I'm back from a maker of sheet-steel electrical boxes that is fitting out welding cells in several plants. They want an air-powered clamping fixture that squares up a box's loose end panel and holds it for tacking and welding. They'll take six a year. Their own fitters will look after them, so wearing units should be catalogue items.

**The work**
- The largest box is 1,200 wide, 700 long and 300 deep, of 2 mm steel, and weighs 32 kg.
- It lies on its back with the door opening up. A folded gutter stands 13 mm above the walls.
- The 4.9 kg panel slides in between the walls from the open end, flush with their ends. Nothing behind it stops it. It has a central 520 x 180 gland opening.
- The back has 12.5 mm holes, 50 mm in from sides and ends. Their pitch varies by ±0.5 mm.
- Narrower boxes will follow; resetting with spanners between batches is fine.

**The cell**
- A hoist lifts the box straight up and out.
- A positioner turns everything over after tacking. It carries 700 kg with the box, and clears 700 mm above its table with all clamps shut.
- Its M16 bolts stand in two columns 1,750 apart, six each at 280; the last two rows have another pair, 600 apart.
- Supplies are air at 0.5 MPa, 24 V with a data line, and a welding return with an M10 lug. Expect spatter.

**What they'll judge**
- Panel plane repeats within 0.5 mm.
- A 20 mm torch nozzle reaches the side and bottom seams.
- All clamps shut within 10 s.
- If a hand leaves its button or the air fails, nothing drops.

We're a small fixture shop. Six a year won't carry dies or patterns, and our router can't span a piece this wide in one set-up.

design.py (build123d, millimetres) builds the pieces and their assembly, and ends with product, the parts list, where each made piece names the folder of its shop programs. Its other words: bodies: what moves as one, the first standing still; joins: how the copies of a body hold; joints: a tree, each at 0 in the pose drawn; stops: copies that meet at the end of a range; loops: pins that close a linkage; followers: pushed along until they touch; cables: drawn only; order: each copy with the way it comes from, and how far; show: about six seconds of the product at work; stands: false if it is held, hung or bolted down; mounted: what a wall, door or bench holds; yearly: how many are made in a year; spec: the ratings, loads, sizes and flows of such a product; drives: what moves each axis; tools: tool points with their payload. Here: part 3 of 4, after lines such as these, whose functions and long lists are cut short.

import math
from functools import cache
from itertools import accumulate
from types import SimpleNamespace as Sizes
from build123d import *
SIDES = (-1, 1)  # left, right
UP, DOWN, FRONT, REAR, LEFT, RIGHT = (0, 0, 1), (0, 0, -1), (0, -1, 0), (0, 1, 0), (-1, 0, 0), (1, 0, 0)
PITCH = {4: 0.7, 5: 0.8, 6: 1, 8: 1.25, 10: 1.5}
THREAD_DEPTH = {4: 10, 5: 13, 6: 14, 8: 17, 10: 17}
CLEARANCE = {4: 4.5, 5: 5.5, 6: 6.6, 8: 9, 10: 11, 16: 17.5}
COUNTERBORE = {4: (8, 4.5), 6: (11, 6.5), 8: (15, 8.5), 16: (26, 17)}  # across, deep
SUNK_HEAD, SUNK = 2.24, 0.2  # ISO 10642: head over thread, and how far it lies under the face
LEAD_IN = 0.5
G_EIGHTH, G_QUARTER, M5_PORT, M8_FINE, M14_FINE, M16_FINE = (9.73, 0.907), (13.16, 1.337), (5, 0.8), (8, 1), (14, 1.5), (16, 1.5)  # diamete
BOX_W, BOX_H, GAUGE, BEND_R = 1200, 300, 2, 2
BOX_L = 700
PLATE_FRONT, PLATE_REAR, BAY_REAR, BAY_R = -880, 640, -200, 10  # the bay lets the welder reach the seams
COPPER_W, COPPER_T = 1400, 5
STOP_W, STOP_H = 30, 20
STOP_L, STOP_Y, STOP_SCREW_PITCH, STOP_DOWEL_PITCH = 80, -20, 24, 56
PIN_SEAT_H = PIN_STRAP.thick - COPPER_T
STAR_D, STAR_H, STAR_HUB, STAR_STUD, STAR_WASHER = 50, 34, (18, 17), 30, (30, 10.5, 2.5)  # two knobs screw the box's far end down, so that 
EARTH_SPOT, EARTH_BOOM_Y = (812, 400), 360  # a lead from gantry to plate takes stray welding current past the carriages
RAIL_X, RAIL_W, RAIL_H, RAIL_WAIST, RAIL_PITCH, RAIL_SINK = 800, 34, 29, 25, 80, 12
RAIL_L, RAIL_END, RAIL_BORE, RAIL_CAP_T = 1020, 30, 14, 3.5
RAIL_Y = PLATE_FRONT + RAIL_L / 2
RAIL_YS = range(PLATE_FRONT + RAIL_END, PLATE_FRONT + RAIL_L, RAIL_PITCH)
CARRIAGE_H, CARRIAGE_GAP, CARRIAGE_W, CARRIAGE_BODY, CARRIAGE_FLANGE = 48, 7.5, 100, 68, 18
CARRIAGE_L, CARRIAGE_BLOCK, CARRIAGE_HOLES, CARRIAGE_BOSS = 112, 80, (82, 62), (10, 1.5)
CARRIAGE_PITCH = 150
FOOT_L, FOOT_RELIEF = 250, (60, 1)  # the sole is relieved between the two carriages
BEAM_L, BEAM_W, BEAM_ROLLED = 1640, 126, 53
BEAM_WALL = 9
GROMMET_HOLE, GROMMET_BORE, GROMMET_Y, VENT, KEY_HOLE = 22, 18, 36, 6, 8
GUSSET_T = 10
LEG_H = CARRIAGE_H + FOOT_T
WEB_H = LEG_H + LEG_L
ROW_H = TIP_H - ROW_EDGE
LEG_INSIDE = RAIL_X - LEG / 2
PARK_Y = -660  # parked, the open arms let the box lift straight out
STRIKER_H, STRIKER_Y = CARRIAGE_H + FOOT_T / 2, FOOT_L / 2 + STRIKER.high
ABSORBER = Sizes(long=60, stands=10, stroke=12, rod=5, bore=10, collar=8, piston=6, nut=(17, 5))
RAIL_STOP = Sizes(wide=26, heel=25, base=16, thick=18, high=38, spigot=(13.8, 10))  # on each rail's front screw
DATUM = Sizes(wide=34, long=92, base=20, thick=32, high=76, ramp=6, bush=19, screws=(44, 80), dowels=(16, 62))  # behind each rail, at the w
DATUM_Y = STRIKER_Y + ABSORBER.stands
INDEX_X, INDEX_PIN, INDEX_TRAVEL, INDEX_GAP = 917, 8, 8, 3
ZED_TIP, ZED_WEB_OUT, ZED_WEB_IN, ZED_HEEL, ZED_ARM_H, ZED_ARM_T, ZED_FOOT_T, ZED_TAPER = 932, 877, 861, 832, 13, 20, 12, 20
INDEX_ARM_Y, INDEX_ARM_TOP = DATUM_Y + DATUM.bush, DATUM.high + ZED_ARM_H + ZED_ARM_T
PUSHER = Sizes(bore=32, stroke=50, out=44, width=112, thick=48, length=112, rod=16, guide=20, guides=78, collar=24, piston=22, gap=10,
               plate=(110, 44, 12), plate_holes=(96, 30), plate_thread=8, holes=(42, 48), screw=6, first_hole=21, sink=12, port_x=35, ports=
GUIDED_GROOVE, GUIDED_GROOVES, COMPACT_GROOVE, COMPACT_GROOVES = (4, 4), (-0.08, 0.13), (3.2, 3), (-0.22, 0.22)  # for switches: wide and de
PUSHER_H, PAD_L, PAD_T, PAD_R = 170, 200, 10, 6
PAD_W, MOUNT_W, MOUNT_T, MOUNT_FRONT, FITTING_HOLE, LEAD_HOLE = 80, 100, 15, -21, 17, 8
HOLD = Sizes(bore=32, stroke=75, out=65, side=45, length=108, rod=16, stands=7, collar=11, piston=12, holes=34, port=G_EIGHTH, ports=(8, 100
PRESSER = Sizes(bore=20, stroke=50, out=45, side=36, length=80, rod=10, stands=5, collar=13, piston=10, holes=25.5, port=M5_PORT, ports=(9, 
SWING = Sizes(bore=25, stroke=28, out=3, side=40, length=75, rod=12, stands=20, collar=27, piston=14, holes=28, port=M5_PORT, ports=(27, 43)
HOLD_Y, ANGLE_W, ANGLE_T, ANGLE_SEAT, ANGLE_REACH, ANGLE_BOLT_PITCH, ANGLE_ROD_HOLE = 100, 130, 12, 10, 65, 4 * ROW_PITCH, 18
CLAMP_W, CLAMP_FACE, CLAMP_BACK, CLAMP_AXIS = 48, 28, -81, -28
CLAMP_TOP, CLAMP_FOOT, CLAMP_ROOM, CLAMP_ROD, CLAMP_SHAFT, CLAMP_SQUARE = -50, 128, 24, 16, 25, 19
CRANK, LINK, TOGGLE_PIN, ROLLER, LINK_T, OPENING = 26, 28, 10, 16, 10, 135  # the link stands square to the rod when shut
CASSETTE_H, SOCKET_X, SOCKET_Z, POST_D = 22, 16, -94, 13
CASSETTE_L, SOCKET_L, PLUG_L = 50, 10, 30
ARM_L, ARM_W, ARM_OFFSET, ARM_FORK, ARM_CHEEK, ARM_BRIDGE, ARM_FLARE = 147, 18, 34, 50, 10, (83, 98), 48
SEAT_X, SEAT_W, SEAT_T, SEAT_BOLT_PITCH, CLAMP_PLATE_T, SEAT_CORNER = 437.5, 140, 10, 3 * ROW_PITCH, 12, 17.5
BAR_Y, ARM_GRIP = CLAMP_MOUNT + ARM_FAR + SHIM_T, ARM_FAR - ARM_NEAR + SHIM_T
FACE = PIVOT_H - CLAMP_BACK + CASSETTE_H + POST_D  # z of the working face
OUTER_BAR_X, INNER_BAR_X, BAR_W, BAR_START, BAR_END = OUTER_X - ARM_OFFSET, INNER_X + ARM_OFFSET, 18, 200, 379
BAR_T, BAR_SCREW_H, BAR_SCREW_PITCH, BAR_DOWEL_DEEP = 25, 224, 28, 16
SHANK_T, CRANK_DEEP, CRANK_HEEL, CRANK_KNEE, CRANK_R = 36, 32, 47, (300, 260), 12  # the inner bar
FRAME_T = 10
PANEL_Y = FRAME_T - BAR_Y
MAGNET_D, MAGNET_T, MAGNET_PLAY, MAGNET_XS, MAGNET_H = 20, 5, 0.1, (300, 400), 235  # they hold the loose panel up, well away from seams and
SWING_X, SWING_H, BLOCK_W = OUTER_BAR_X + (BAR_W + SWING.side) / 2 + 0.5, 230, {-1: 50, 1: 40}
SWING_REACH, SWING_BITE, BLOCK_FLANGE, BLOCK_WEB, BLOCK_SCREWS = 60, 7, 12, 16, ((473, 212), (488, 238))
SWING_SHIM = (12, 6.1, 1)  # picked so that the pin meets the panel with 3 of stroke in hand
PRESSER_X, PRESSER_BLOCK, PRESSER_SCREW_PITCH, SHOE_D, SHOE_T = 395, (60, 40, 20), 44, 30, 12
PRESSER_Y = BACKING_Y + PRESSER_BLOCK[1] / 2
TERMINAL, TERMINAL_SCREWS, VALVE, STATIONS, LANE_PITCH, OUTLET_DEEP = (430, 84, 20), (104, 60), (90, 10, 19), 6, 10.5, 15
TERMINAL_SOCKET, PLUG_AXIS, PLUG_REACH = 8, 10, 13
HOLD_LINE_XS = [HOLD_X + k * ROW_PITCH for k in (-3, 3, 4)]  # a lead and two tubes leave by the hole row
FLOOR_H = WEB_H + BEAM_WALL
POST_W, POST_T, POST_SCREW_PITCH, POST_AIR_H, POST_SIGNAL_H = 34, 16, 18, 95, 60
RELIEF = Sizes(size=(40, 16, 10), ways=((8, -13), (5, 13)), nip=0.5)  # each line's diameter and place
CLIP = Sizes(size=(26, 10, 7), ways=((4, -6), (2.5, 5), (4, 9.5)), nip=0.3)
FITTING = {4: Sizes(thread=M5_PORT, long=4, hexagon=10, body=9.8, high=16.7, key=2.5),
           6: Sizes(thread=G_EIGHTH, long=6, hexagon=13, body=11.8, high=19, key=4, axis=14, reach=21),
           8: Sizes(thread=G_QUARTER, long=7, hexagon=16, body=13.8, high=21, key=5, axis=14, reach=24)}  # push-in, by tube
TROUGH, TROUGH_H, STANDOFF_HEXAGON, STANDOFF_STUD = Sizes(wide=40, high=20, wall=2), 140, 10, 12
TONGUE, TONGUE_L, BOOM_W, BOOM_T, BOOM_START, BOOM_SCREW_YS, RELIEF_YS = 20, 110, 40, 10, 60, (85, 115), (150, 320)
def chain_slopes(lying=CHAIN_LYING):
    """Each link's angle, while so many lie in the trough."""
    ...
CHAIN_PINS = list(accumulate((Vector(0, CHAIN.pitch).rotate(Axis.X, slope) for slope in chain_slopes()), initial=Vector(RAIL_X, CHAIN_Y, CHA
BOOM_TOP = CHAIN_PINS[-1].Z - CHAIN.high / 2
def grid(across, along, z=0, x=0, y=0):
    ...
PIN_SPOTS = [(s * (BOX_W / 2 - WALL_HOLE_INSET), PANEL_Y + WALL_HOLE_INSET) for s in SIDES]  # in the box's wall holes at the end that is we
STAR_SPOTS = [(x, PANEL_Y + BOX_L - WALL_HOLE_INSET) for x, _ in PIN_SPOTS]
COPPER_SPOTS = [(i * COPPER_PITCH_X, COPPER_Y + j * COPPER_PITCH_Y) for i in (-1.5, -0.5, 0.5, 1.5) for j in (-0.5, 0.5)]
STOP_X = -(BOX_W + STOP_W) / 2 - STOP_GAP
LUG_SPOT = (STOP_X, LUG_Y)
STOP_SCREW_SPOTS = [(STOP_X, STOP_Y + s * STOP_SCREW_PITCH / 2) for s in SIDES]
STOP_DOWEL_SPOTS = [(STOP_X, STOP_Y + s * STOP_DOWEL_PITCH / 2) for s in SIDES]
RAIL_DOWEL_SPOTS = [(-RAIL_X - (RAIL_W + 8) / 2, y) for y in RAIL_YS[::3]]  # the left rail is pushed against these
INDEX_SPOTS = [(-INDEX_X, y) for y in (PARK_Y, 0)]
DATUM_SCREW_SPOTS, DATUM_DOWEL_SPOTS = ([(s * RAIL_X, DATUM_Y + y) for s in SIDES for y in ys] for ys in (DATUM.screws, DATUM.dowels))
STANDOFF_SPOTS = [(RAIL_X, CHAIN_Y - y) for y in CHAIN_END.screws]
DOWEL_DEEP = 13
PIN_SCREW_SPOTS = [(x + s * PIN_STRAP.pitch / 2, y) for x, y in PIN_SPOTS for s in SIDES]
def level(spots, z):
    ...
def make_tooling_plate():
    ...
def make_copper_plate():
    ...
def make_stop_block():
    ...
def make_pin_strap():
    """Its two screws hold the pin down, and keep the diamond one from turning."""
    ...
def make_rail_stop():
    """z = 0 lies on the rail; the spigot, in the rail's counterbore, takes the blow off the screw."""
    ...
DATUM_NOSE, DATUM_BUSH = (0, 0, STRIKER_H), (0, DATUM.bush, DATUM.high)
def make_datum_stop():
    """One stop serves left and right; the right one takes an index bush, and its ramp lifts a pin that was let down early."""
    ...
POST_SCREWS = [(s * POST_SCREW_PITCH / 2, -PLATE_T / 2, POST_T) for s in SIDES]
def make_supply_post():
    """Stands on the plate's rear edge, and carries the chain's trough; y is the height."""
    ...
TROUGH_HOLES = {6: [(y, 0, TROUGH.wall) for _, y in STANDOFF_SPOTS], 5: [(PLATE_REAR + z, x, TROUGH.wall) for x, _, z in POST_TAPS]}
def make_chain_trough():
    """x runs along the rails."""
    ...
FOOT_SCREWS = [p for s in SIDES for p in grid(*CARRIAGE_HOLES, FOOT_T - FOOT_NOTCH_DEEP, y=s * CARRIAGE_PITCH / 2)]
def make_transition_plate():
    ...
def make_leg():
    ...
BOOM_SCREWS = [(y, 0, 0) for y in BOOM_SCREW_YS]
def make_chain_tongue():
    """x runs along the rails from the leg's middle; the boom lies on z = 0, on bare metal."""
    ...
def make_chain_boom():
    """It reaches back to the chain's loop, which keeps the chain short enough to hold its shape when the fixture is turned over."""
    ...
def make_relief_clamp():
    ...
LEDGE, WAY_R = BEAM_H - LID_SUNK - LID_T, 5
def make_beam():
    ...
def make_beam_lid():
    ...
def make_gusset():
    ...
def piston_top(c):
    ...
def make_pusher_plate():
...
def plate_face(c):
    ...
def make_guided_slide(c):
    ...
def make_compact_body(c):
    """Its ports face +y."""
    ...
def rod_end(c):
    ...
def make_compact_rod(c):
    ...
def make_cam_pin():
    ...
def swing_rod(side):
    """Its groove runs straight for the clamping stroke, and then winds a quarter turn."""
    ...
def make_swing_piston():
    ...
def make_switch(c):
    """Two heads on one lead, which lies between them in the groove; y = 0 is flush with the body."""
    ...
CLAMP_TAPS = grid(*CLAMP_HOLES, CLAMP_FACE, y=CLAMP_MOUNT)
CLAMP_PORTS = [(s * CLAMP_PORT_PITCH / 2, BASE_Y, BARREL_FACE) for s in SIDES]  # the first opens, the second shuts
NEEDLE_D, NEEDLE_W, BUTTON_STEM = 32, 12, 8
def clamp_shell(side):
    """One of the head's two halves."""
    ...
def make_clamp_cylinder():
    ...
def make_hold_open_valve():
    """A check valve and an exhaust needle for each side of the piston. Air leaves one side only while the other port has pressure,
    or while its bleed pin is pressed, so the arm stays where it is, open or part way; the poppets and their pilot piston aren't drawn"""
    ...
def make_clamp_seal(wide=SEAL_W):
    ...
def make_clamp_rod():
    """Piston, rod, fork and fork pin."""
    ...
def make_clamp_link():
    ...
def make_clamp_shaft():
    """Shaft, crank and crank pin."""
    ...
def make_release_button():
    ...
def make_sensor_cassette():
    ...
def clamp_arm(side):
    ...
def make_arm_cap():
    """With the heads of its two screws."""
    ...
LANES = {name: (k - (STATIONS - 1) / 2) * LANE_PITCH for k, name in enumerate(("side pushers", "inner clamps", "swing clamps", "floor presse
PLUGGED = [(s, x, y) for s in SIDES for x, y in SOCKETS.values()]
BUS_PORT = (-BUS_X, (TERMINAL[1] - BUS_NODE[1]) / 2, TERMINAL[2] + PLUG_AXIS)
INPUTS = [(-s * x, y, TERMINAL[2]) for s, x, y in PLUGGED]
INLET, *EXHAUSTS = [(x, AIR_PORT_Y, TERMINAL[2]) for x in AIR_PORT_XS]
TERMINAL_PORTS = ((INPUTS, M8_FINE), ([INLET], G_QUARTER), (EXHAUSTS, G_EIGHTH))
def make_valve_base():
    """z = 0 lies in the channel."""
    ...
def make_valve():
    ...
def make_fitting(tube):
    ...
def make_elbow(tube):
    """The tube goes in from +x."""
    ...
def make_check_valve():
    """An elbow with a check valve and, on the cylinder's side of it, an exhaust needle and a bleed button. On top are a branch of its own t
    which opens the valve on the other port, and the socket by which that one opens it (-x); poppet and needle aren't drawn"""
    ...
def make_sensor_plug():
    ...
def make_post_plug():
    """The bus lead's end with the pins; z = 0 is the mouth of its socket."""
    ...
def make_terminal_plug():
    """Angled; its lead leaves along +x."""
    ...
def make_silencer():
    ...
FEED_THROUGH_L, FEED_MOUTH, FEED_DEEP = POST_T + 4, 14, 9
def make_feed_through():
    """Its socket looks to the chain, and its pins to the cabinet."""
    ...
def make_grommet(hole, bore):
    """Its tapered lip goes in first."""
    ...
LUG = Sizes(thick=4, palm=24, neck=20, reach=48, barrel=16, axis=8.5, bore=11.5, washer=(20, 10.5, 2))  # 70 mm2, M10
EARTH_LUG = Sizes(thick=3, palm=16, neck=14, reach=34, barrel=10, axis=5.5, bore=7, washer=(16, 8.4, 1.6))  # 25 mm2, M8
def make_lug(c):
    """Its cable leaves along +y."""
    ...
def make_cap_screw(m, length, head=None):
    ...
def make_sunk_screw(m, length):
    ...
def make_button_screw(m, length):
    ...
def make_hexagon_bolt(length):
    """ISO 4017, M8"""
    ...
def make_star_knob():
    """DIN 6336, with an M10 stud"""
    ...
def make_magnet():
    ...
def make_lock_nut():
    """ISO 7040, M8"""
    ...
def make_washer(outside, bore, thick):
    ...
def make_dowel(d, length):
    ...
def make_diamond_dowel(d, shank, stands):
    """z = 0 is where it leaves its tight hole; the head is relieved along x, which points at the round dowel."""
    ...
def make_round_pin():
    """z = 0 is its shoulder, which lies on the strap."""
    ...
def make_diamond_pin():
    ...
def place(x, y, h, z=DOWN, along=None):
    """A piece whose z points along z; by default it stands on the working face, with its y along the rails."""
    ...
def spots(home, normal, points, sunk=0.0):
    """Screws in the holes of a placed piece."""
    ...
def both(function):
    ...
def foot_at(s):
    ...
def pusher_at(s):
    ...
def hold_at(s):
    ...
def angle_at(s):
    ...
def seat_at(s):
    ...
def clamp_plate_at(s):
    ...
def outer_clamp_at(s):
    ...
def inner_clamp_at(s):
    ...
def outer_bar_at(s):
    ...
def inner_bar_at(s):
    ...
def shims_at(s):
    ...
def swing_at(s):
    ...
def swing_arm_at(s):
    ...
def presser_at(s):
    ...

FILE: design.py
def presser_block_at(s):
    return place(s * PRESSER_X, PRESSER_Y, PRESSER_BLOCK_H, along=RIGHT)


def clips_at(s):
    """On the bars' inboard sides, away from the outer clamp's cylinder."""
    return [place(s * (bar_x - x), way * (BAR_Y + y), h, (-s, 0, 0), along)
            for bar_x, way, (x, y, h), along in ((OUTER_BAR_X, -1, OUTER_CLIP, FRONT), (INNER_BAR_X, 1, INNER_CLIP, REAR), (INNER_BAR_X, 1, CRANK_CLIP, UP))]


def behind_leg(h):
    """A piece whose x runs along the right rail."""
    return place(RAIL_X, 0, h, along=REAR)


def port_at(home, mouth, tube_way):
    """An elbow in a port that faces the rear, turned so that its tube leaves along tube_way."""
    return Plane((home * Pos(*mouth)).position, x_dir=tube_way, z_dir=REAR).location


def seal_at(c):
    return Pos(0, 0, piston_top(c) - (c.piston - SEAL_W) / 2)


def bushes_at(c):
    return [Pos(k * c.guides / 2, 0, 0) for k in SIDES]


CLAMPS = both(lambda s: (outer_clamp_at(s), inner_clamp_at(s)))
ZED_AT = place(-INDEX_X, 0, 0)
PLUNGERS = [place(-INDEX_X, 0, ZED_ARM_H + ZED_ARM_T), place(RAIL_X, INDEX_ARM_Y, INDEX_ARM_TOP, along=RIGHT)]
RAIL_STOPS, DATUM_STOPS = ([place(s * RAIL_X, y, h) for s in SIDES] for y, h in ((RAIL_YS[0], RAIL_H), (DATUM_Y, 0)))
INDEX_BUSHES = [*(place(x, y, 0) for x, y in INDEX_SPOTS), DATUM_STOPS[1] * Pos(*DATUM_BUSH)]
STRIKERS = [place(s * RAIL_X, end * FOOT_L / 2, STRIKER_H, (0, end, 0)) for end in SIDES for s in SIDES]
ABSORBERS = [place(s * RAIL_X, y + end * STRIKER_Y, STRIKER_H, (0, -end, 0)) for end, y in zip(SIDES, (PARK_Y, 0)) for s in SIDES]

ABSORBERS_IN = [0, 0, ABSORBER.stroke, ABSORBER.stroke]  # at the working place the rear pair is pressed home
*LINKS, MOVING_END = [place(*pin) * Rot(slope, 0, 0) for pin, slope in zip(CHAIN_PINS, [*chain_slopes(), 180])]
TERMINAL_AT = place(0, 0, FLOOR_H)
ON_TERMINAL_H = FLOOR_H + TERMINAL[2]
INLET_AT = TERMINAL_AT * Pos(*INLET) * Rot(0, 0, 180)
BUS_PLUG_AT = spots(TERMINAL_AT, LEFT, [BUS_PORT], -2)[0]
RELIEFS = [place(RAIL_X, y, BOOM_TOP, along=RIGHT) for y in RELIEF_YS]
POST_AT = place(RAIL_X, PLATE_REAR, 0, REAR, RIGHT)
FEED_AT = spots(POST_AT, DOWN, [(0, POST_SIGNAL_H, 0)])[0]
OUTER_PLATE_AT, INNER_PLATE_AT = place(0, PANEL_Y, 0, FRONT, LEFT), place(0, PANEL_Y + GAUGE, 0, REAR, RIGHT)
EARTH_LUGS = [place(RAIL_X, EARTH_BOOM_Y, BOOM_TOP), place(*EARTH_SPOT, 0, along=RIGHT)]
BLOCK_AT = OUTER_PLATE_AT * Pos(0, 0, FRAME_T)
PUSHER_FITTINGS = both(lambda s: spots(pusher_at(s), FRONT, [(PUSHER.port_x, -PUSHER.thick / 2, -z) for z in PUSHER.rear_ports]))
CLAMP_FITTINGS = [clamp * Plane(port, x_dir=FRONT, z_dir=UP).location for clamp in CLAMPS for port in CLAMP_PORTS]
SWING_FITTINGS = both(lambda s: spots(swing_at(s), REAR, [(0, SWING.side / 2, -z) for z in SWING.ports]))
CHECK_VALVES = both(lambda s: [port_at(hold_at(s), (0, HOLD.side / 2, -z), way) for z, way in zip(HOLD.ports, ((s, 0, 0), UP))])
PRESSER_FITTINGS = both(lambda s: spots(presser_at(s), REAR, [(0, PRESSER.side / 2, -z) for z in PRESSER.ports]))
PLUGS = [spots(clamp, REAR, [(SOCKET_X, CLAMP_FOOT + 2, SOCKET_Z)])[0] for clamp in CLAMPS]


def switch_at(c, s):
    """In a groove on the face that looks to the rear."""
    if c is PUSHER:
        return pusher_at(s) * Pos(GUIDED_GROOVES[0] * c.width, -c.thick / 2, 0) * Rot(0, 0, 180)
    home, way = (hold_at(s), -s) if c is HOLD else (swing_at(s) if c is SWING else presser_at(s), s)
    return home * Pos(way * COMPACT_GROOVES[1] * c.side, c.side / 2, 0)


if __name__ == "__main__":
    leg, gusset, foot, pusher_plate, side_pad, angle = make_leg(), make_gusset(), make_transition_plate(), make_pusher_plate(), make_side_pad(), make_hold_down_bracket()
    rail, carriage, rail_stop, seat, clamp_plate, clip = make_rail(), make_carriage(), make_rail_stop(), make_clamp_seat(), make_clamp_plate(), make_hose_clip()
    nut, valve, grommet = make_lock_nut(), make_valve(), make_grommet(GROMMET_HOLE, GROMMET_BORE)

    def each(home, piece):
        return [home(s) * piece for s in SIDES]

    def put(places, piece):
        return [p * piece for p in places]

    assembly = Compound(children=[
        Pos(0, 0, FACE) * make_tooling_plate(),  # Tooling plate-1
        Pos(0, 0, FACE) * make_copper_plate(),  # Copper plate-1
        *put([place(x, y, -SUNK) for x, y in COPPER_SPOTS], make_sunk_screw(5, 16)),  # Copper screw
        place(STOP_X, STOP_Y, 0) * make_stop_block(),  # Stop block-1
        *put([place(x, y, STOP_H - COUNTERBORE[8][1]) for x, y in STOP_SCREW_SPOTS], make_cap_screw(8, 30)),  # Stop screw
        *put([place(x, y, 1 - COPPER_T - DOWEL_DEEP) for x, y in STOP_DOWEL_SPOTS[:1]], make_dowel(8, 32)),  # Stop dowel
        place(*STOP_DOWEL_SPOTS[1], -COPPER_T, along=REAR) * make_diamond_dowel(8, 12, 12),  # Stop diamond pin-1
        *put([place(x, y, -COPPER_T) for x, y in PIN_SPOTS], make_pin_strap()),  # Pin strap
        place(*PIN_SPOTS[0], PIN_SEAT_H) * make_round_pin(),  # Round pin-1
        place(*PIN_SPOTS[1], PIN_SEAT_H) * make_diamond_pin(),  # Diamond pin-1
        *put([place(x, y, PIN_SEAT_H - SUNK) for x, y in PIN_SCREW_SPOTS], make_sunk_screw(5, 16)),  # Pin screw
        place(*LUG_SPOT, 0) * make_lug(LUG),  # Welding lug-1
        place(*LUG_SPOT, LUG.thick) * make_washer(*LUG.washer),  # Lug washer-1
        place(*LUG_SPOT, LUG.thick + LUG.washer[2]) * make_cap_screw(10, 25),  # Lug screw-1
        *put(EARTH_LUGS, make_lug(EARTH_LUG)),  # Earth lug
        *put([p * Pos(0, 0, EARTH_LUG.thick) for p in EARTH_LUGS], make_washer(*EARTH_LUG.washer)),  # Earth washer
        *put([p * Pos(0, 0, EARTH_LUG.thick + EARTH_LUG.washer[2]) for p in EARTH_LUGS], make_cap_screw(8, 16)),  # Earth screw
        *put([place(x, y, 1 - DOWEL_DEEP) for x, y in RAIL_DOWEL_SPOTS], make_dowel(8, 16)),  # Rail dowel
        *each(lambda s: place(s * RAIL_X, RAIL_Y, 0), rail),  # Rail
        *put([place(s * RAIL_X, y, RAIL_H - RAIL_SINK) for s in SIDES for y in RAIL_YS[1:]], make_cap_screw(8, 30)),  # Rail screw
        *put([place(s * RAIL_X, y, RAIL_H) for s in SIDES for y in RAIL_YS[1:]], make_rail_cap()),  # Rail cap
        *put(RAIL_STOPS, rail_stop),  # Rail stop
        *put([p * Pos(0, 0, RAIL_STOP.base - COUNTERBORE[8][1]) for p in RAIL_STOPS], make_cap_screw(8, 50)),  # Rail stop screw
        *put(DATUM_STOPS, make_datum_stop()),  # Datum stop
        *put([place(x, y, DATUM.base - COUNTERBORE[8][1]) for x, y in DATUM_SCREW_SPOTS], make_cap_screw(8, 25)),  # Datum screw
        *put([place(x, y, 1 - DOWEL_DEEP) for x, y in DATUM_DOWEL_SPOTS[::2]], make_dowel(8, 24)),  # Datum dowel
        *put([place(x, y, 0, along=REAR) for x, y in DATUM_DOWEL_SPOTS[1::2]], make_diamond_dowel(8, 12, 12)),  # Datum diamond pin
        *put(INDEX_BUSHES, make_index_bush()),  # Index bush
        *put(ABSORBERS, make_absorber_body()),  # Absorber body
        *put([p * Pos(0, 0, -pressed) for p, pressed in zip(ABSORBERS, ABSORBERS_IN)], make_absorber_rod()),  # Absorber rod
        *put([p * Pos(0, 0, -ABSORBER.stands) for p in ABSORBERS], make_absorber_nut()),  # Absorber nut
        POST_AT * make_supply_post(),  # Supply post-1
        *put(spots(POST_AT, UP, POST_SCREWS, COUNTERBORE[6][1]), make_cap_screw(6, 20)),  # Post screw
        *put(spots(POST_AT, UP, [(0, POST_AIR_H, POST_T)]) + spots(POST_AT, DOWN, [(0, POST_AIR_H, 0)]), make_fitting(8)),  # Supply fitting
        FEED_AT * make_feed_through(),  # Signal socket-1
        FEED_AT * Pos(0, 0, FEED_MOUTH) * make_post_plug(),  # Post plug-1
        *put([place(x, y, 0) for x, y in STANDOFF_SPOTS], make_standoff()),  # Trough standoff
        behind_leg(TROUGH_H) * make_chain_trough(),  # Chain trough-1
        *put(spots(behind_leg(TROUGH_H), UP, TROUGH_HOLES[5]), make_button_screw(5, 12)),  # Trough screw
        LINKS[0] * chain_end(-1),  # Chain fixed end-1
        *put(LINKS, make_chain_link()),  # Chain link
        MOVING_END * chain_end(1),  # Chain moving end-1
        *put(spots(LINKS[0], UP, chain_end_screws(-1), SUNK) + spots(MOVING_END, DOWN, chain_end_screws(1), SUNK), make_sunk_screw(6, 16)),  # Chain end screw
        place(0, PANEL_Y, 0) * make_box_shell(),  # Box shell-1
        place(0, PANEL_Y, 0, along=RIGHT) * make_end_panel(),  # End panel-1
        place(0, PANEL_Y + BOX_L, 0) * make_far_panel(),  # Far panel-1
        *put([place(x, y, GAUGE) for x, y in STAR_SPOTS], make_washer(*STAR_WASHER)),  # Star washer
        *put([place(x, y, GAUGE + STAR_WASHER[2]) for x, y in STAR_SPOTS], make_star_knob()),  # Star knob

        *put([place(s * RAIL_X, k * CARRIAGE_PITCH / 2, 0) for s in SIDES for k in SIDES], carriage),  # Carriage
        *each(foot_at, foot),  # Transition plate
        *put(both(lambda s: spots(foot_at(s), UP, FOOT_SCREWS)), make_cap_screw(10, 20, head=6)),  # Carriage screw
        *put(STRIKERS, make_striker()),  # Striker
        *each(lambda s: place(s * RAIL_X, 0, LEG_H), leg),  # Leg
        place(0, 0, WEB_H) * make_beam(),  # Beam-1
        *each(lambda s: place(s * BEAM_L / 2, 0, WEB_H + LEDGE, along=(s, 0, 0)), make_beam_lid()),  # Beam lid
        *each(lambda s: place(s * LEG_INSIDE, -s * GUSSET_T / 2, WEB_H, (0, s, 0), (-s, 0, 0)), gusset),  # Gusset
        *each(lambda s: place(s * LEG_INSIDE, MOUNT_FRONT + MOUNT_T, PUSHER_H, FRONT, (0, 0, s)), pusher_plate),  # Pusher plate
        *each(lambda s: place(s * RAIL_X, GROMMET_Y, FLOOR_H, UP), grommet),  # Grommet
        ZED_AT * make_plunger_bracket(),  # Plunger bracket-1
        *put(spots(ZED_AT, UP, ZED_SCREWS, COUNTERBORE[6][1]), make_cap_screw(6, 16)),  # Bracket screw
        *put(spots(ZED_AT, UP, ZED_DOWELS, 10), make_dowel(6, 20)),  # Bracket dowel
        behind_leg(0) * make_index_arm(),  # Index arm-1
        *put(spots(behind_leg(0), UP, INDEX_ARM_SCREWS), make_cap_screw(8, 20)),  # Index arm screw
        *put(PLUNGERS, make_plunger_body()),  # Plunger body
        *put(PLUNGERS, make_plunger_switch()),  # Plunger switch
        *put(PLUNGERS, make_plunger_pin()),  # Plunger pin
        behind_leg(BOOM_TOP - BOOM_T) * make_chain_tongue(),  # Chain tongue-1
        behind_leg(BOOM_TOP - BOOM_T) * make_chain_boom(),  # Chain boom-1
        *put(spots(behind_leg(BOOM_TOP), UP, BOOM_SCREWS), make_button_screw(8, 25)),  # Boom screw
        *put(RELIEFS, make_relief_clamp()),  # Relief clamp
        *put([p * Pos(0, 0, RELIEF.size[2]) for p in RELIEFS], make_button_screw(4, 16)),  # Relief screw
        TERMINAL_AT * make_valve_base(),  # Valve base-1
        *put([place(0, y, ON_TERMINAL_H) for y in LANES.values()], valve),  # Valve
        *put([place(s * x, y, ON_TERMINAL_H, along=(s, 0, 0)) for s, x, y in PLUGGED], make_terminal_plug()),  # Terminal plug
        BUS_PLUG_AT * make_sensor_plug(),  # Bus plug-1
        INLET_AT * make_elbow(8),  # Inlet elbow-1
        *put(spots(TERMINAL_AT, UP, EXHAUSTS), make_silencer()),  # Silencer
        *put([place(s * x, BEAM_W / 2 - BEAM_WALL, ROW_H, REAR) for s in SIDES for x in HOLD_LINE_XS], make_grommet(CLEARANCE[8], 6.4)),  # Tube grommet
        *put(spots(TERMINAL_AT, UP, grid(*TERMINAL_SCREWS, TERMINAL[2])), make_cap_screw(5, 25)),  # Terminal screw

        *each(pusher_at, make_guided_body(PUSHER)),  # Pusher body
        *each(pusher_at, make_collar(PUSHER)),  # Pusher collar
        *each(lambda s: pusher_at(s) * rod_seal_at(PUSHER), make_rod_seal(PUSHER.rod)),  # Pusher rod seal
        *put(both(lambda s: [pusher_at(s) * p for p in bushes_at(PUSHER)]), make_guide_bush(PUSHER)),  # Pusher bush
        *put(both(lambda s: spots(pusher_at(s), REAR, PUSHER_PLUGS)), make_port_plug(G_EIGHTH[0])),  # Pusher plug
        *put(both(lambda s: spots(pusher_at(s), REAR, PUSHER_NEEDLES)), make_port_plug(SMALL_PLUG)),  # Pusher needle
        *each(pusher_at, make_guided_slide(PUSHER)),  # Pusher slide
        *each(lambda s: pusher_at(s) * seal_at(PUSHER), make_piston_seal(PUSHER)),  # Pusher piston seal
        *each(lambda s: switch_at(PUSHER, s), make_switch(PUSHER)),  # Pusher switch
        *put(both(lambda s: spots(pusher_at(s), REAR, guided_holes(PUSHER, PUSHER.thick / 2), PUSHER.sink)), make_cap_screw(6, 50)),  # Pusher screw
        *put(PUSHER_FITTINGS, make_fitting(6)),  # Pusher fitting
        *each(lambda s: pusher_at(s) * Pos(0, 0, plate_face(PUSHER)), side_pad),  # Side pad
        *put(both(lambda s: spots(pusher_at(s) * Pos(0, 0, plate_face(PUSHER)), UP, PAD_SCREWS, SUNK)), make_sunk_screw(8, 20)),  # Side pad screw

        *each(angle_at, angle),  # Hold-down bracket
        *put(both(lambda s: spots(angle_at(s), REAR, [(x, ANGLE_T, z) for x, _, z in ANGLE_BOLTS])), make_cap_screw(8, 20)),  # Hold-down bolt
        *each(hold_at, make_compact_body(HOLD)),  # Hold-down body
        *each(hold_at, make_collar(HOLD)),  # Hold-down collar
        *each(lambda s: hold_at(s) * rod_seal_at(HOLD), make_rod_seal(HOLD.rod)),  # Hold-down rod seal
        *each(lambda s: hold_at(s) * Rot(0, 0, 90), make_compact_rod(HOLD)),  # Hold-down rod
        *each(lambda s: hold_at(s) * seal_at(HOLD), make_piston_seal(HOLD)),  # Hold-down piston seal
        *each(lambda s: switch_at(HOLD, s), make_switch(HOLD)),  # Hold-down switch
        *put(both(lambda s: spots(angle_at(s), DOWN, ANGLE_SCREWS, COUNTERBORE[6][1])), make_cap_screw(6, 12)),  # Hold-down screw
        *put(CHECK_VALVES, make_check_valve()),  # Hold-down check valve

        *each(seat_at, seat),  # Clamp seat
        *each(clamp_plate_at, clamp_plate),  # Clamp plate
        *put([place(s * (SEAT_X + j * SEAT_BOLT_PITCH / 2), k * BEAM_W / 2, ROW_H, (0, k, 0)) for s in SIDES for k in SIDES for j in SIDES], make_button_screw(8, 16)),  # Seat screw
        *put(both(lambda s: spots(seat_at(s), DOWN, level(SEAT_SCREW_SPOTS, 0))), make_cap_screw(8, 35)),  # Clamp screw
        *put(both(lambda s: spots(seat_at(s), UP, level(SEAT_DOWEL_SPOTS, 0))), make_dowel(8, 32)),  # Clamp dowel
        *put(CLAMPS, clamp_shell(-1)),  # Clamp shell A
        *put(CLAMPS, clamp_shell(1)),  # Clamp shell B
        *put(CLAMPS, make_clamp_cylinder()),  # Clamp cylinder
        *put(CLAMPS, make_hold_open_valve()),  # Hold-open valve
        *put([spots(c, FRONT, [(0, CLAMP_FOOT, CLAMP_AXIS)], 1)[0] for c in CLAMPS], make_rod_seal(CLAMP_ROD)),  # Clamp rod seal
        *put([p for c in CLAMPS for k in SIDES for p in spots(c, (k, 0, 0), [(k * CLAMP_W / 2, 0, 0)])], ring(NEEDLE_D, CLAMP_SHAFT + RUNNING / 2, NEEDLE_W)),  # Clamp bearing
        *put(CLAMPS, make_release_button()),  # Release button
        *put(CLAMPS, make_sensor_cassette()),  # Sensor cassette
        *put(CLAMPS, make_clamp_rod()),  # Clamp piston
        *put(CLAMPS, make_clamp_seal()),  # Clamp piston seal
        *put([p for c in CLAMPS for k in SIDES for p in spots(c, (k, 0, 0), [(k * (CLAMP_ROOM / 2 + 6), -CRANK, CLAMP_AXIS)])], ring(ROLLER, TOGGLE_PIN, 6)),  # Clamp roller
        *put(CLAMPS, make_clamp_link()),  # Clamp link
        *put(CLAMPS, make_clamp_shaft()),  # Clamp shaft
        *put(CLAMPS[:2], clamp_arm(1)),  # Left clamp arm
        *put(CLAMPS[2:], clamp_arm(-1)),  # Right clamp arm
        *put([c * Pos(k * (ARM_FORK + ARM_CHEEK) / 2, 0, 0) for c in CLAMPS for k in SIDES], make_arm_cap()),  # Arm cap
        *put(CLAMP_FITTINGS, make_elbow(6)),  # Clamp fitting
        *put(PLUGS, make_sensor_plug()),  # Sensor plug

        *each(outer_bar_at, make_outer_bar()),  # Outer bar
        *put(both(shims_at), make_bar_shim()),  # Bar shim
        *put(both(lambda s: spots(outer_bar_at(s), FRONT, BAR_BOLTS, -ARM_GRIP)), make_cap_screw(8, 50)),  # Outer bar screw
        *put(both(lambda s: spots(outer_bar_at(s), FRONT, BAR_DOWELS, 14)), make_dowel(6, 28)),  # Outer bar dowel
        OUTER_PLATE_AT * make_left_outer_plate(),  # Left outer plate-1
        OUTER_PLATE_AT * make_right_outer_plate(),  # Right outer plate-1
        *put([place(s * x, PANEL_Y - SUNK, h, REAR) for s in SIDES for x, h in OUTER_SCREW_SPOTS], make_sunk_screw(8, 25)),  # Outer plate screw
        *each(lambda s: place(s * OUTER_BAR_X, PANEL_Y - 1, BAR_SCREW_H, FRONT), make_dowel(6, 20)),  # Outer plate dowel
        BLOCK_AT * make_left_swing_block(),  # Left swing block-1
        BLOCK_AT * make_right_swing_block(),  # Right swing block-1
        *put([place(s * x, PANEL_Y - SUNK, h, REAR) for s in SIDES for x, h in BLOCK_SCREWS], make_sunk_screw(6, 20)),  # Swing block screw
        *each(swing_at, make_compact_body(SWING)),  # Swing body
        *each(swing_at, make_collar(SWING)),  # Swing collar
        *each(lambda s: swing_at(s) * rod_seal_at(SWING), make_rod_seal(SWING.rod)),  # Swing rod seal
        *put(both(lambda s: spots(swing_at(s), FRONT, SWING_PLUGS)), make_port_plug(SMALL_PLUG)),  # Swing plug
        *each(swing_at, make_cam_pin()),  # Swing cam pin
        swing_at(-1) * swing_rod(-1),  # Left swing rod-1
        swing_at(1) * swing_rod(1),  # Right swing rod-1
        *each(swing_at, make_swing_piston()),  # Swing piston
        *each(lambda s: swing_at(s) * seal_at(SWING), make_piston_seal(SWING)),  # Swing piston seal
        *each(lambda s: switch_at(SWING, s), make_switch(SWING)),  # Swing switch
        *put([place(s * x, -BAR_Y - z, SWING_H + SWING.length) for s in SIDES for x, _, z in BLOCK_TAPS], make_cap_screw(5, 85)),  # Swing screw
        *put(SWING_FITTINGS, make_fitting(4)),  # Swing fitting
        *each(swing_arm_at, make_swing_arm()),  # Swing arm
        *each(lambda s: swing_arm_at(s) * Pos(0, SWING_REACH, -SWING_SHIM[2]), make_washer(*SWING_SHIM)),  # Swing shim
        *each(lambda s: swing_arm_at(s) * Pos(0, SWING_REACH, -SWING_SHIM[2]), make_swing_pin()),  # Swing pin
        *put(both(lambda s: spots(swing_arm_at(s), UP, SWING_ARM_HOLES[:1], SUNK)), make_sunk_screw(6, 20)),  # Swing arm screw
        *put(both(lambda s: spots(swing_arm_at(s), UP, SWING_ARM_HOLES[1:], SUNK)), make_sunk_screw(6, 25)),  # Swing pin screw

        *each(inner_bar_at, make_inner_bar()),  # Inner bar
        *put(both(lambda s: spots(inner_bar_at(s), FRONT, BAR_BOLTS, -ARM_GRIP)), make_hexagon_bolt(80)),  # Inner bar bolt
        *put(both(lambda s: spots(inner_bar_at(s), REAR, BAR_BOLTS, -SHANK_T)), nut),  # Inner bar nut
        *put(both(lambda s: spots(inner_bar_at(s), FRONT, BAR_DOWELS[:1], 14)), make_dowel(6, 28)),  # Inner bar dowel
        *each(lambda s: inner_bar_at(s) * Plane(BAR_DOWELS[1], x_dir=UP, z_dir=FRONT).location, make_diamond_dowel(6, 14, 14)),  # Inner bar diamond pin
        INNER_PLATE_AT * make_left_inner_plate(),  # Left inner plate-1
        INNER_PLATE_AT * make_right_inner_plate(),  # Right inner plate-1
        *put([place(s * x, PANEL_Y + GAUGE + SUNK, h, FRONT) for s in SIDES for x, h in INNER_SCREW_SPOTS], make_sunk_screw(8, 20)),  # Inner plate screw
        *each(lambda s: place(s * INNER_BAR_X, PANEL_Y + GAUGE + LEAD_IN, BAR_SCREW_H, REAR), make_dowel(6, 20)),  # Inner plate dowel
        *put([place(s * x, PANEL_Y + GAUGE + MAGNET_PLAY, h, REAR) for s in SIDES for x, h in MAGNET_SPOTS], make_magnet()),  # Panel magnet
        *each(presser_block_at, make_presser_block()),  # Presser block
        *put([place(s * x, PANEL_Y + GAUGE + SUNK, h, FRONT) for s in SIDES for x, h in PRESSER_SPOTS], make_sunk_screw(6, 20)),  # Presser block screw
        *each(presser_at, make_compact_body(PRESSER)),  # Presser body
        *each(presser_at, make_collar(PRESSER)),  # Presser collar
        *each(lambda s: presser_at(s) * rod_seal_at(PRESSER), make_rod_seal(PRESSER.rod)),  # Presser rod seal
        *each(presser_at, make_compact_rod(PRESSER)),  # Presser rod
        *each(lambda s: presser_at(s) * seal_at(PRESSER), make_piston_seal(PRESSER)),  # Presser piston seal
        *each(lambda s: switch_at(PRESSER, s), make_switch(PRESSER)),  # Presser switch

        *put(both(lambda s: spots(presser_block_at(s), UP, PRESSER_BLOCK_SCREWS, COUNTERBORE[6][1])), make_cap_screw(6, 25)),  # Presser screw
        *put(PRESSER_FITTINGS, make_fitting(4)),  # Presser fitting
        *each(lambda s: presser_at(s) * Pos(0, 0, rod_end(PRESSER)), make_presser_shoe()),  # Presser shoe
        *each(lambda s: presser_at(s) * Pos(0, 0, rod_end(PRESSER) + SHOE_T - SHOE_RECESS[1]), make_cap_screw(5, 16)),  # Shoe screw
        *put(both(clips_at), clip),  # Hose clip
        *put([p * Pos(0, 0, CLIP.size[2]) for p in both(clips_at)], make_button_screw(4, 16)),  # Clip screw
    ])


# ---------------------------------------------------------------- the product

HAND = {-1: "left", 1: "right"}


def copies(name, count, start=0):
    return [f"{name}-{start + k + 1}" for k in range(count)]


def share(k, each):
    """The copies that belong to the k-th of several like units; each says how many of a piece one unit has."""
    return [copy for name, count in each.items() for copy in copies(name, count, k * count)]


def ones(*names):
    return dict.fromkeys(names, 1)


def made(material, finish, **more):
    return {"material": material, "finish": finish, **more}


def thread(size, start, normal, depth, male=False):
    d, pitch = (size, PITCH[size]) if size in PITCH else size
    return {"male": male, "d": d, "pitch": pitch, "from": list(start), "to": list(Vector(start) - Vector(normal) * depth)}


def unit(name, parts):
    return {piece: {"bought": name, "material": material, "finish": finish, "grams": grams, **({"threads": threads[0]} if threads else {})}
            for piece, (material, finish, grams, *threads) in parts.items()}


def sealed(kind, c):
    return {f"{kind} collar": ("aluminium", "aluminium", round(c.bore**2 * c.collar / 700)), f"{kind} rod seal": ("rubber NBR", "black rubber", 1), f"{kind} piston seal": ("rubber NBR", "black rubber", 1)}


def extras(kind, more):
    return {f"{kind} {part.replace('_', ' ')}": entry for part, entry in more.items()}


def guided_unit(kind, name, c, body, slide, **more):
    return unit(name, {f"{kind} body": ("aluminium", WHITE, body, [thread(G_EIGHTH, (c.port_x, -c.thick / 2, -z), FRONT, 7) for z in c.rear_ports]),
                       f"{kind} slide": ("steel", "chrome", slide, [thread(c.plate_thread, p, UP, c.plate[2]) for p in grid(*c.plate_holes, plate_face(c))]),
                       f"{kind} bush": ("bronze", "bronze", round(1.5 * c.guide)), f"{kind} switch": SWITCH, **sealed(kind, c), **extras(kind, more)})


def compact_unit(kind, name, c, body, rod, rods=(), **more):
    holes = [thread(6, p, normal, 12) for normal, z in ((UP, 0), (DOWN, -c.length)) for p in grid(c.holes, c.holes, z) if not c.nose]
    ports = [thread(c.port, (0, c.side / 2, -z), REAR, 7 if c.port == G_EIGHTH else 4.5) for z in c.ports]
    return unit(name, {f"{kind} body": ("aluminium", WHITE, body, holes + ports), f"{kind} switch": SWITCH, **sealed(kind, c),
                       **dict.fromkeys(rods or [f"{kind} rod"], ("steel", "chrome", rod, [thread(c.thread, (0, 0, rod_end(c)), UP, 13)])), **extras(kind, more)})


def fittings(tube, kind, *names):
    f, port = FITTING[tube], {4: "M5", 6: "G1/8", 8: "G1/4"}[tube]
    return unit(f"push-in {kind} {port}, {tube} mm tube, 10 bar", dict.fromkeys(names, ("brass", "nickel", 3 * tube - 6, [thread(f.thread, (0, 0, 0), UP, f.long, male=True)])))


def standard(name, *pieces, **more):
    return {piece: {"bought": name, **more} for piece in pieces}


def shell_threads(side):
    return [thread(8, p, UP, 14) for p in CLAMP_TAPS if p[0] * side > 0]


STUD = thread(G_EIGHTH, (0, 0, 0), UP, FITTING[6].long, male=True)
WHITE, CREAM, YELLOW, GREY, PINK, ORANGE = (f"{colour} paint" for colour in ("#fafafa", "#f1ece8", "#bbbb18", "#929292", "#bb6abb", "#ac601d"))
STEEL, ALUMINIUM, SWITCH = "mild steel S235", "aluminium 6061-T6", ("pa6", "black plastic", 1)
MADE = {
    "Tooling plate": made(STEEL, WHITE), "Copper plate": made("copper", "copper"), "Stop block": made("steel C45", "nickel"),
    "Pin strap": made("steel C45", "nickel"), "Rail stop": made(STEEL, WHITE),
    "Supply post": made(ALUMINIUM, "aluminium"), "Transition plate": made(STEEL, WHITE), "Leg": made(STEEL, CREAM), "Beam": made(STEEL, CREAM),
    "Gusset": made(STEEL, WHITE), "Pusher plate": made(STEEL, WHITE), "Plunger bracket": made(STEEL, WHITE), "Side pad": made("brass C260", "brass"),
    "Hold-down bracket": made(STEEL, WHITE), "Clamp seat": made(STEEL, WHITE), "Clamp plate": made(STEEL, WHITE),
    "Outer bar": made(ALUMINIUM, YELLOW), "Left outer plate": made(ALUMINIUM, YELLOW), "Right outer plate": made(ALUMINIUM, YELLOW),
    "Left swing block": made(ALUMINIUM, PINK), "Right swing block": made(ALUMINIUM, PINK), "Swing arm": made(STEEL, WHITE), "Swing pin": made("copper", "copper"),
    "Inner bar": made(ALUMINIUM, GREY), "Left inner plate": made(ALUMINIUM, GREY), "Right inner plate": made(ALUMINIUM, GREY),
    "Datum stop": made(STEEL, WHITE), "Presser block": made(ALUMINIUM, GREY), "Presser shoe": made("copper", "copper"), "Hose clip": made("acetal (POM)", "#929292 plastic"),
    "Relief clamp": made("acetal (POM)", "#929292 plastic"), "Beam lid": made(STEEL, CREAM), "Bar shim": made("stainless steel 304", "stainless steel"),
    "Index arm": made(STEEL, WHITE), "Chain tongue": made(STEEL, CREAM), "Chain boom": made(STEEL, CREAM), "Chain trough": made("aluminium 6063-T6", "aluminium"),
}
PIECES = {
    **{name: {"folder": name.lower().replace(" ", "_").replace("-", "_"), **entry} for name, entry in MADE.items()},
    **{name: {"bought": f"workpiece: {name.lower()} of a 1200 x 700 x 300 electrical box", "material": "steel DC01", "finish": ORANGE, "grams": grams, "prop": True}
       for name, grams in (("Box shell", 20500), ("End panel", 4900), ("Far panel", 6350))},
    **unit(f"profile rail, size 35, {RAIL_L} long", {"Rail": ("bearing steel", "ground steel", 6430)}),
    **unit("brass cap for the screw holes of a size 35 profile rail", {"Rail cap": ("brass", "brass", 4.5)}),
    **unit("flanged recirculating ball carriage for a size 35 profile rail, 49.5 kN", {
        "Carriage": ("bearing steel", WHITE, 1560, [thread(10, p, UP, CARRIAGE_FLANGE) for p in grid(*CARRIAGE_HOLES, CARRIAGE_H)])}),
    **unit("all-stainless index plunger M16x1.5, hardened pin 8, travel 8, spring 10 to 30 N, with rest position and position switch 24 V", {
        "Plunger switch": SWITCH,
        "Plunger body": ("stainless steel", "stainless steel", 45, [thread(M16_FINE, (0, 0, 0), UP, PLUNGER_THREAD, male=True)]), "Plunger pin": ("stainless steel", "stainless steel", 90)}),
    **unit("press-fit drill bush DIN 179 A, 8.1 x 15 x 12, hardened and ground", {"Index bush": ("tool steel", "ground steel", 11.5)}),
    **unit("round locating pin with tapered lead, head 12 x 13, shank 10 m6 x 16, hardened and ground", {"Round pin": ("tool steel", "ground steel", 19)}),
    **unit("diamond locating pin with tapered lead, head 12 x 13, lands up to 4.5 wide, shank 10 m6 x 16, hardened and ground", {"Diamond pin": ("tool steel", "ground steel", 17)}),
    **unit("diamond locating pin, straight, head 5.97 x 14, shank 6 m6 x 14, hardened and ground", {"Inner bar diamond pin": ("tool steel", "ground steel", 5.1)}),
    **unit("diamond locating pin, straight, head 7.97 x 12, shank 8 m6 x 12, hardened and ground", dict.fromkeys(("Stop diamond pin", "Datum diamond pin"), ("tool steel", "ground steel", 7.8))),
    **unit("rest button DIN 6321 A, 10 x 8, hardened and ground", {"Striker": ("tool steel", "ground steel", 6.5)}),
    **unit("self-compensating hydraulic shock absorber M14x1.5, stroke 12, 20 J, for 10 to 90 kg, with return spring, stop nose and lock nut", {
        "Absorber body": ("steel", "nickel", 52, [thread(M14_FINE, (0, 0, 0), UP, ABSORBER.long, male=True)]), "Absorber rod": ("hardened steel", "chrome", 6.5),
        "Absorber nut": ("steel", "nickel", 4, [thread(M14_FINE, (0, 0, 0), DOWN, ABSORBER.nut[1])])}),
    **unit("plastic energy chain, 25 x 17 inside, pitch 33, bend radius 64, opening bars, locking end brackets with strain-relief combs", {
        "Chain link": ("pa6", "black plastic", 9), "Chain fixed end": ("pa6", "black plastic", 19), "Chain moving end": ("pa6", "black plastic", 19)}),
    **unit("steel hexagon standoff M6 x 140, male-female, 10 across flats", {"Trough standoff": ("steel", "zinc steel", 95, [
        thread(6, (0, 0, 0), UP, STANDOFF_STUD, male=True), thread(6, (0, 0, TROUGH_H), UP, THREAD_DEPTH[6])])}),
    **guided_unit("Pusher", "guided air cylinder 32 x 50, plain bushes, cushioned, with twin magnetic switch 24 V", PUSHER, 1150, 1200, plug=("steel", "nickel", 2.5), needle=("brass", "nickel", 1)),
    **compact_unit("Hold-down", "compact air cylinder 32 x 75, inside thread M8, with twin magnetic switch 24 V", HOLD, 330, 180),
    **compact_unit("Presser", "compact air cylinder 20 x 50, inside thread M5, with twin magnetic switch 24 V", PRESSER, 180, 50),
    **compact_unit("Swing", "swing clamp air cylinder 25 x 10, 90 degrees, one left and one right turning, with twin magnetic switch 24 V", SWING, 220, 70,
                   ("Left swing rod", "Right swing rod"), plug=("steel", "nickel", 1), piston=("aluminium", "aluminium", 22), cam_pin=("bearing steel", "ground steel", 0.7)),
    **unit("toggle power clamp with oval air cylinder, size 50, opening adjustable to 135 degrees, 160 N m clamping, with pilot-operated check valves, exhaust needles and manual bleeds on both ports, forked arm and 24 V sensor cassette", {
        "Clamp shell A": ("aluminium", GREY, 720, shell_threads(-1)), "Clamp shell B": ("aluminium", GREY, 720, shell_threads(1)),
        "Clamp cylinder": ("aluminium", GREY, 760, [thread(G_EIGHTH, p, UP, 7) for p in CLAMP_PORTS]), "Hold-open valve": ("brass", "nickel", 26),
        "Clamp rod seal": ("rubber NBR", "black rubber", 1), "Clamp bearing": ("bearing steel", "ground steel", 22), "Release button": ("steel", GREY, 12),
        "Sensor cassette": ("pa6", GREY, 90, [thread((12, 1), (SOCKET_X, CLAMP_FOOT + SOCKET_L, SOCKET_Z), REAR, SOCKET_L, male=True)]),
        "Clamp piston": ("steel", "chrome", 430), "Clamp piston seal": ("rubber NBR", "black rubber", 2), "Clamp roller": ("bearing steel", "ground steel", 6),
        "Clamp link": ("steel", "blackened steel", 45), "Clamp shaft": ("steel", "blackened steel", 310),
        "Left clamp arm": ("steel", GREY, 850), "Right clamp arm": ("steel", GREY, 850), "Arm cap": ("steel", "#4a4a4a paint", 40)}),
    **unit("valve terminal, six 5/3 solenoid valves 24 V 1 W (three closed-centre with exhaust throttles, three exhaust-centre with supply throttles), fourteen sockets of two PNP inputs, IO-Link class B on M12 A, 5 pins", {
        "Valve base": ("aluminium", "aluminium", 1500, [*(thread(size, p, UP, TERMINAL_SOCKET) for ports, size in TERMINAL_PORTS for p in ports), thread((12, 1), BUS_PORT, RIGHT, SOCKET_L, male=True)]),
        "Valve": ("pa6", "black plastic", 55)}),
    **fittings(8, "fitting with inside hexagon", "Supply fitting"), **fittings(8, "elbow", "Inlet elbow"), **fittings(6, "fitting with inside hexagon", "Pusher fitting"),
    **fittings(6, "elbow", "Clamp fitting"),
    **unit("pilot-operated check valve with exhaust throttle and manual bleed G1/8, push-in for 6 mm tube, 4 mm pilot and 4 mm branch, 10 bar", {"Hold-down check valve": ("brass", "nickel", 48, [STUD])}),
    **fittings(4, "fitting with inside hexagon", "Swing fitting", "Presser fitting"),
    **unit("moulded cable plug M12 A, 5 pins, 24 V 4 A", dict.fromkeys(("Sensor plug", "Bus plug"), ("tpu", "#929292 plastic", 12, [thread((12, 1), (0, 0, 0), DOWN, SOCKET_L - 2)]))),
    **unit("moulded cable plug M12 A, male, 5 pins, 24 V 4 A", {"Post plug": ("tpu", "#929292 plastic", 12, [thread((12, 1), (0, 0, 0), UP, SOCKET_L - 2, male=True)])}),
    **unit("moulded angled cable plug M8, 4 pins, keyed, 24 V 3 A", {"Terminal plug": ("tpu", "black plastic", 4, [thread(M8_FINE, (0, 0, 0), UP, TERMINAL_SOCKET - 1, male=True)])}),
    **unit("sintered exhaust silencer G1/8", {"Silencer": ("bronze", "bronze", 12, [STUD])}),
    **unit("panel feed-through connector M12 A, 5 pins, 60 V 4 A", {"Signal socket": ("brass", "nickel", 35, [
        thread(M16_FINE, (0, 0, 0), UP, FEED_THROUGH_L, male=True), thread((12, 1), (0, 0, FEED_MOUTH), UP, FEED_DEEP)])}),
    **unit("push-in rubber grommet for a 22 hole, 18 bore, 9 panel", {"Grommet": ("rubber EPDM", "black rubber", 3)}),
    **unit("push-in rubber grommet for a 9 hole, 6.4 bore, 9 panel", {"Tube grommet": ("rubber EPDM", "black rubber", 0.5)}),
    **unit("copper cable lug 70 mm2, M10", {"Welding lug": ("copper", "copper", 45)}),
    **unit("copper cable lug 25 mm2, M8", {"Earth lug": ("copper", "copper", 14)}),
    **unit("star knob DIN 6336, 50, thermoset, with M10x30 steel stud", {"Star knob": ("bakelite", "black plastic", 55, [thread(10, (0, 0, 0), UP, STAR_STUD, male=True)])}),
    **unit("large washer ISO 7093 M10", {"Star washer": ("steel", "zinc steel", 12)}),
    **unit("shim ring DIN 988 6x12x1", {"Swing shim": ("steel", "ground steel", 0.7)}),
    **unit("low head cap screw DIN 7984 M10x20", {"Carriage screw": ("steel", "blackened steel", 19, [thread(10, (0, 0, 0), UP, 20, male=True)])}),
    # Every screw in a tapped hole goes in with medium threadlocker, but for the star knobs, and the lugs' screws, which carry current
    **standard("ISO4762 M5x16", "Shoe screw"), **standard("ISO4762 M5x25", "Terminal screw"), **standard("ISO4762 M5x85", "Swing screw"),
    **standard("ISO4762 M6x12", "Hold-down screw"), **standard("ISO4762 M6x16", "Bracket screw"), **standard("ISO4762 M6x20", "Post screw"), **standard("ISO4762 M6x25", "Presser screw"),
    **standard("ISO4762 M6x50", "Pusher screw", finish="zinc steel"), **standard("ISO4762 M8x16", "Earth screw"), **standard("ISO4762 M8x20", "Hold-down bolt", "Index arm screw"),
    **standard("ISO4762 M8x25", "Datum screw"), **standard("ISO4762 M8x30", "Stop screw", "Rail screw"), **standard("ISO4762 M8x35", "Clamp screw"),
    **standard("ISO4762 M8x50", "Outer bar screw", "Rail stop screw"),
    **standard("ISO4017 M8x80", "Inner bar bolt"), **standard("ISO4762 M10x25", "Lug screw"), **standard("ISO7089 M10", "Lug washer"), **standard("ISO7089 M8", "Earth washer"),
    **standard("ISO10642 M5x16", "Copper screw", "Pin screw"), **standard("ISO10642 M6x16", "Chain end screw"),
    **standard("ISO10642 M6x20", "Swing block screw", "Swing arm screw", "Presser block screw"), **standard("ISO10642 M6x25", "Swing pin screw"),
    **standard("ISO10642 M8x20", "Side pad screw", "Inner plate screw"), **standard("ISO10642 M8x25", "Outer plate screw"),
    **standard("ISO7380 M4x16", "Clip screw", "Relief screw"), **standard("ISO7380 M5x12", "Trough screw"), **standard("ISO7380 M8x16", "Seat screw", finish="zinc steel"), **standard("ISO7380 M8x25", "Boom screw"),
    **standard("ISO7040 M8", "Inner bar nut"), **standard("MAGNET 20x5", "Panel magnet"), **standard("ISO2338 8x16", "Rail dowel"), **standard("ISO2338 8x24", "Datum dowel"),
    **standard("ISO2338 8x32", "Stop dowel", "Clamp dowel"), **standard("ISO2338 6x28", "Outer bar dowel", "Inner bar dowel"), **standard("ISO2338 6x20", "Outer plate dowel", "Inner plate dowel", "Bracket dowel"),
}


def case(kind, *more):
    pairs = {"Pusher": ("bush", "plug", "needle"), "Swing": ("plug",)}.get(kind, ())
    return {**ones(f"{kind} body", f"{kind} collar", f"{kind} rod seal", f"{kind} switch", *more), **{f"{kind} {part}": 2 for part in pairs}}


def ram(kind):
    return ones(f"{kind} " + {"Pusher": "slide", "Swing": "piston"}.get(kind, "rod"), f"{kind} piston seal")


CLAMP_CASE = {**ones("Clamp shell A", "Clamp shell B", "Clamp cylinder", "Hold-open valve", "Clamp rod seal", "Release button", "Sensor cassette"), "Clamp bearing": 2}
CLAMP_RAM = {**ones("Clamp piston", "Clamp piston seal"), "Clamp roller": 2}
CLAMP_TURNS = {"Clamp shaft": 1, "Arm cap": 2}
WELDMENT = ["Beam-1", "Chain tongue-1", *(copy for name in ("Beam lid", "Leg", "Transition plate", "Gusset", "Pusher plate") for copy in copies(name, 2))]

ON_TERMINAL = [*copies("Terminal plug", len(INPUTS)), *copies("Silencer", len(EXHAUSTS)), "Inlet elbow-1"]
RAIL_CAPS, RAIL_DOWELS = copies("Rail cap", 2 * len(RAIL_YS[1:])), copies("Rail dowel", len(RAIL_DOWEL_SPOTS))

BODIES = {"frame": ["Tooling plate-1"],
          "gantry": [*WELDMENT, *copies("Carriage", 4), *copies("Carriage screw", 16), *copies("Grommet", 2), "Plunger bracket-1", *copies("Bracket screw", 2), *copies("Bracket dowel", 2),
                     *copies("Striker", 4), "Index arm-1", *copies("Index arm screw", 2), *copies("Plunger body", 2), *copies("Plunger switch", 2),
                     "Chain boom-1", *copies("Boom screw", 2), "Chain moving end-1", *copies("Chain end screw", 2, 2),
                     *copies("Relief clamp", 2), *copies("Relief screw", 2), "Earth lug-1", "Earth washer-1", "Earth screw-1",
                     "Valve base-1", *copies("Valve", STATIONS), *copies("Terminal screw", 4), *ON_TERMINAL, "Bus plug-1", *copies("Tube grommet", 6)]}
LOCATORS = ("Round pin-1", "Diamond pin-1")
IN_PLATE = ["Stop dowel-1", "Stop diamond pin-1", *copies("Datum dowel", 2), *copies("Datum diamond pin", 2), *RAIL_DOWELS, *copies("Index bush", len(INDEX_SPOTS))]
JOINS = [*([pin, "Tooling plate-1", "press"] for pin in IN_PLATE), ["Index bush-3", "Datum stop-2", "press"],
         *([pin, f"Pin strap-{n}", "press"] for n, pin in enumerate(LOCATORS, 1)),
         *([striker, f"Transition plate-{k % 2 + 1}", "press"] for k, striker in enumerate(copies("Striker", 4))), ["Chain tongue-1", "Leg-2", "weld"],  # MAG fillet
         *([cap, f"Rail-{1 + 2 * k // len(RAIL_CAPS)}", "press"] for k, cap in enumerate(RAIL_CAPS)),
         *([pin, "Transition plate-1", "press"] for pin in copies("Bracket dowel", 2)),
         ["Far panel-1", "Box shell-1", "weld"]]  # TIG, in the cycle before; the box was then turned end for end
JOINTS, LOOPS, FOLLOWERS, DRIVES, STOPS, TOOLS, CABLES = [], [], [], [], [], [], []
SMALL_OPEN, MIDDLE_OPEN, ARMS_OPEN = {}, {}, {}
WORKING_PRESSURE, TOP_PRESSURE = 0.5, 0.6  # MPa
SWING_TORQUE, TOGGLE_TORQUE = 21, 160  # N m: the least up to the set opening, and what the last degrees of shutting give


def drive(joint, by, rated, peak, speed):
    DRIVES.append({"joint": joint, "by": by, "rated": round(rated, 1), "peak": round(peak, 1), "speed": speed})


def cylinder(name, kind, k, on_body, home, c):
    """Its range is the whole stroke: at 0 it stalls on the work, with some in hand."""
    JOINTS.append({"name": name, "type": "slide", "on": on_body, "moves": name, "at": list(home.position), "axis": list(Plane(home).z_dir), "range": [-c.out, c.stroke - c.out]})
    area = math.pi / 4 * (c.bore**2 - (c.rod**2 if c is SWING else 0))  # the swing clamp pulls, the others push
    drive(name, [f"{kind} body-{k + 1}", share(k, ram(kind))[0]], WORKING_PRESSURE * area, TOP_PRESSURE * area, 150)
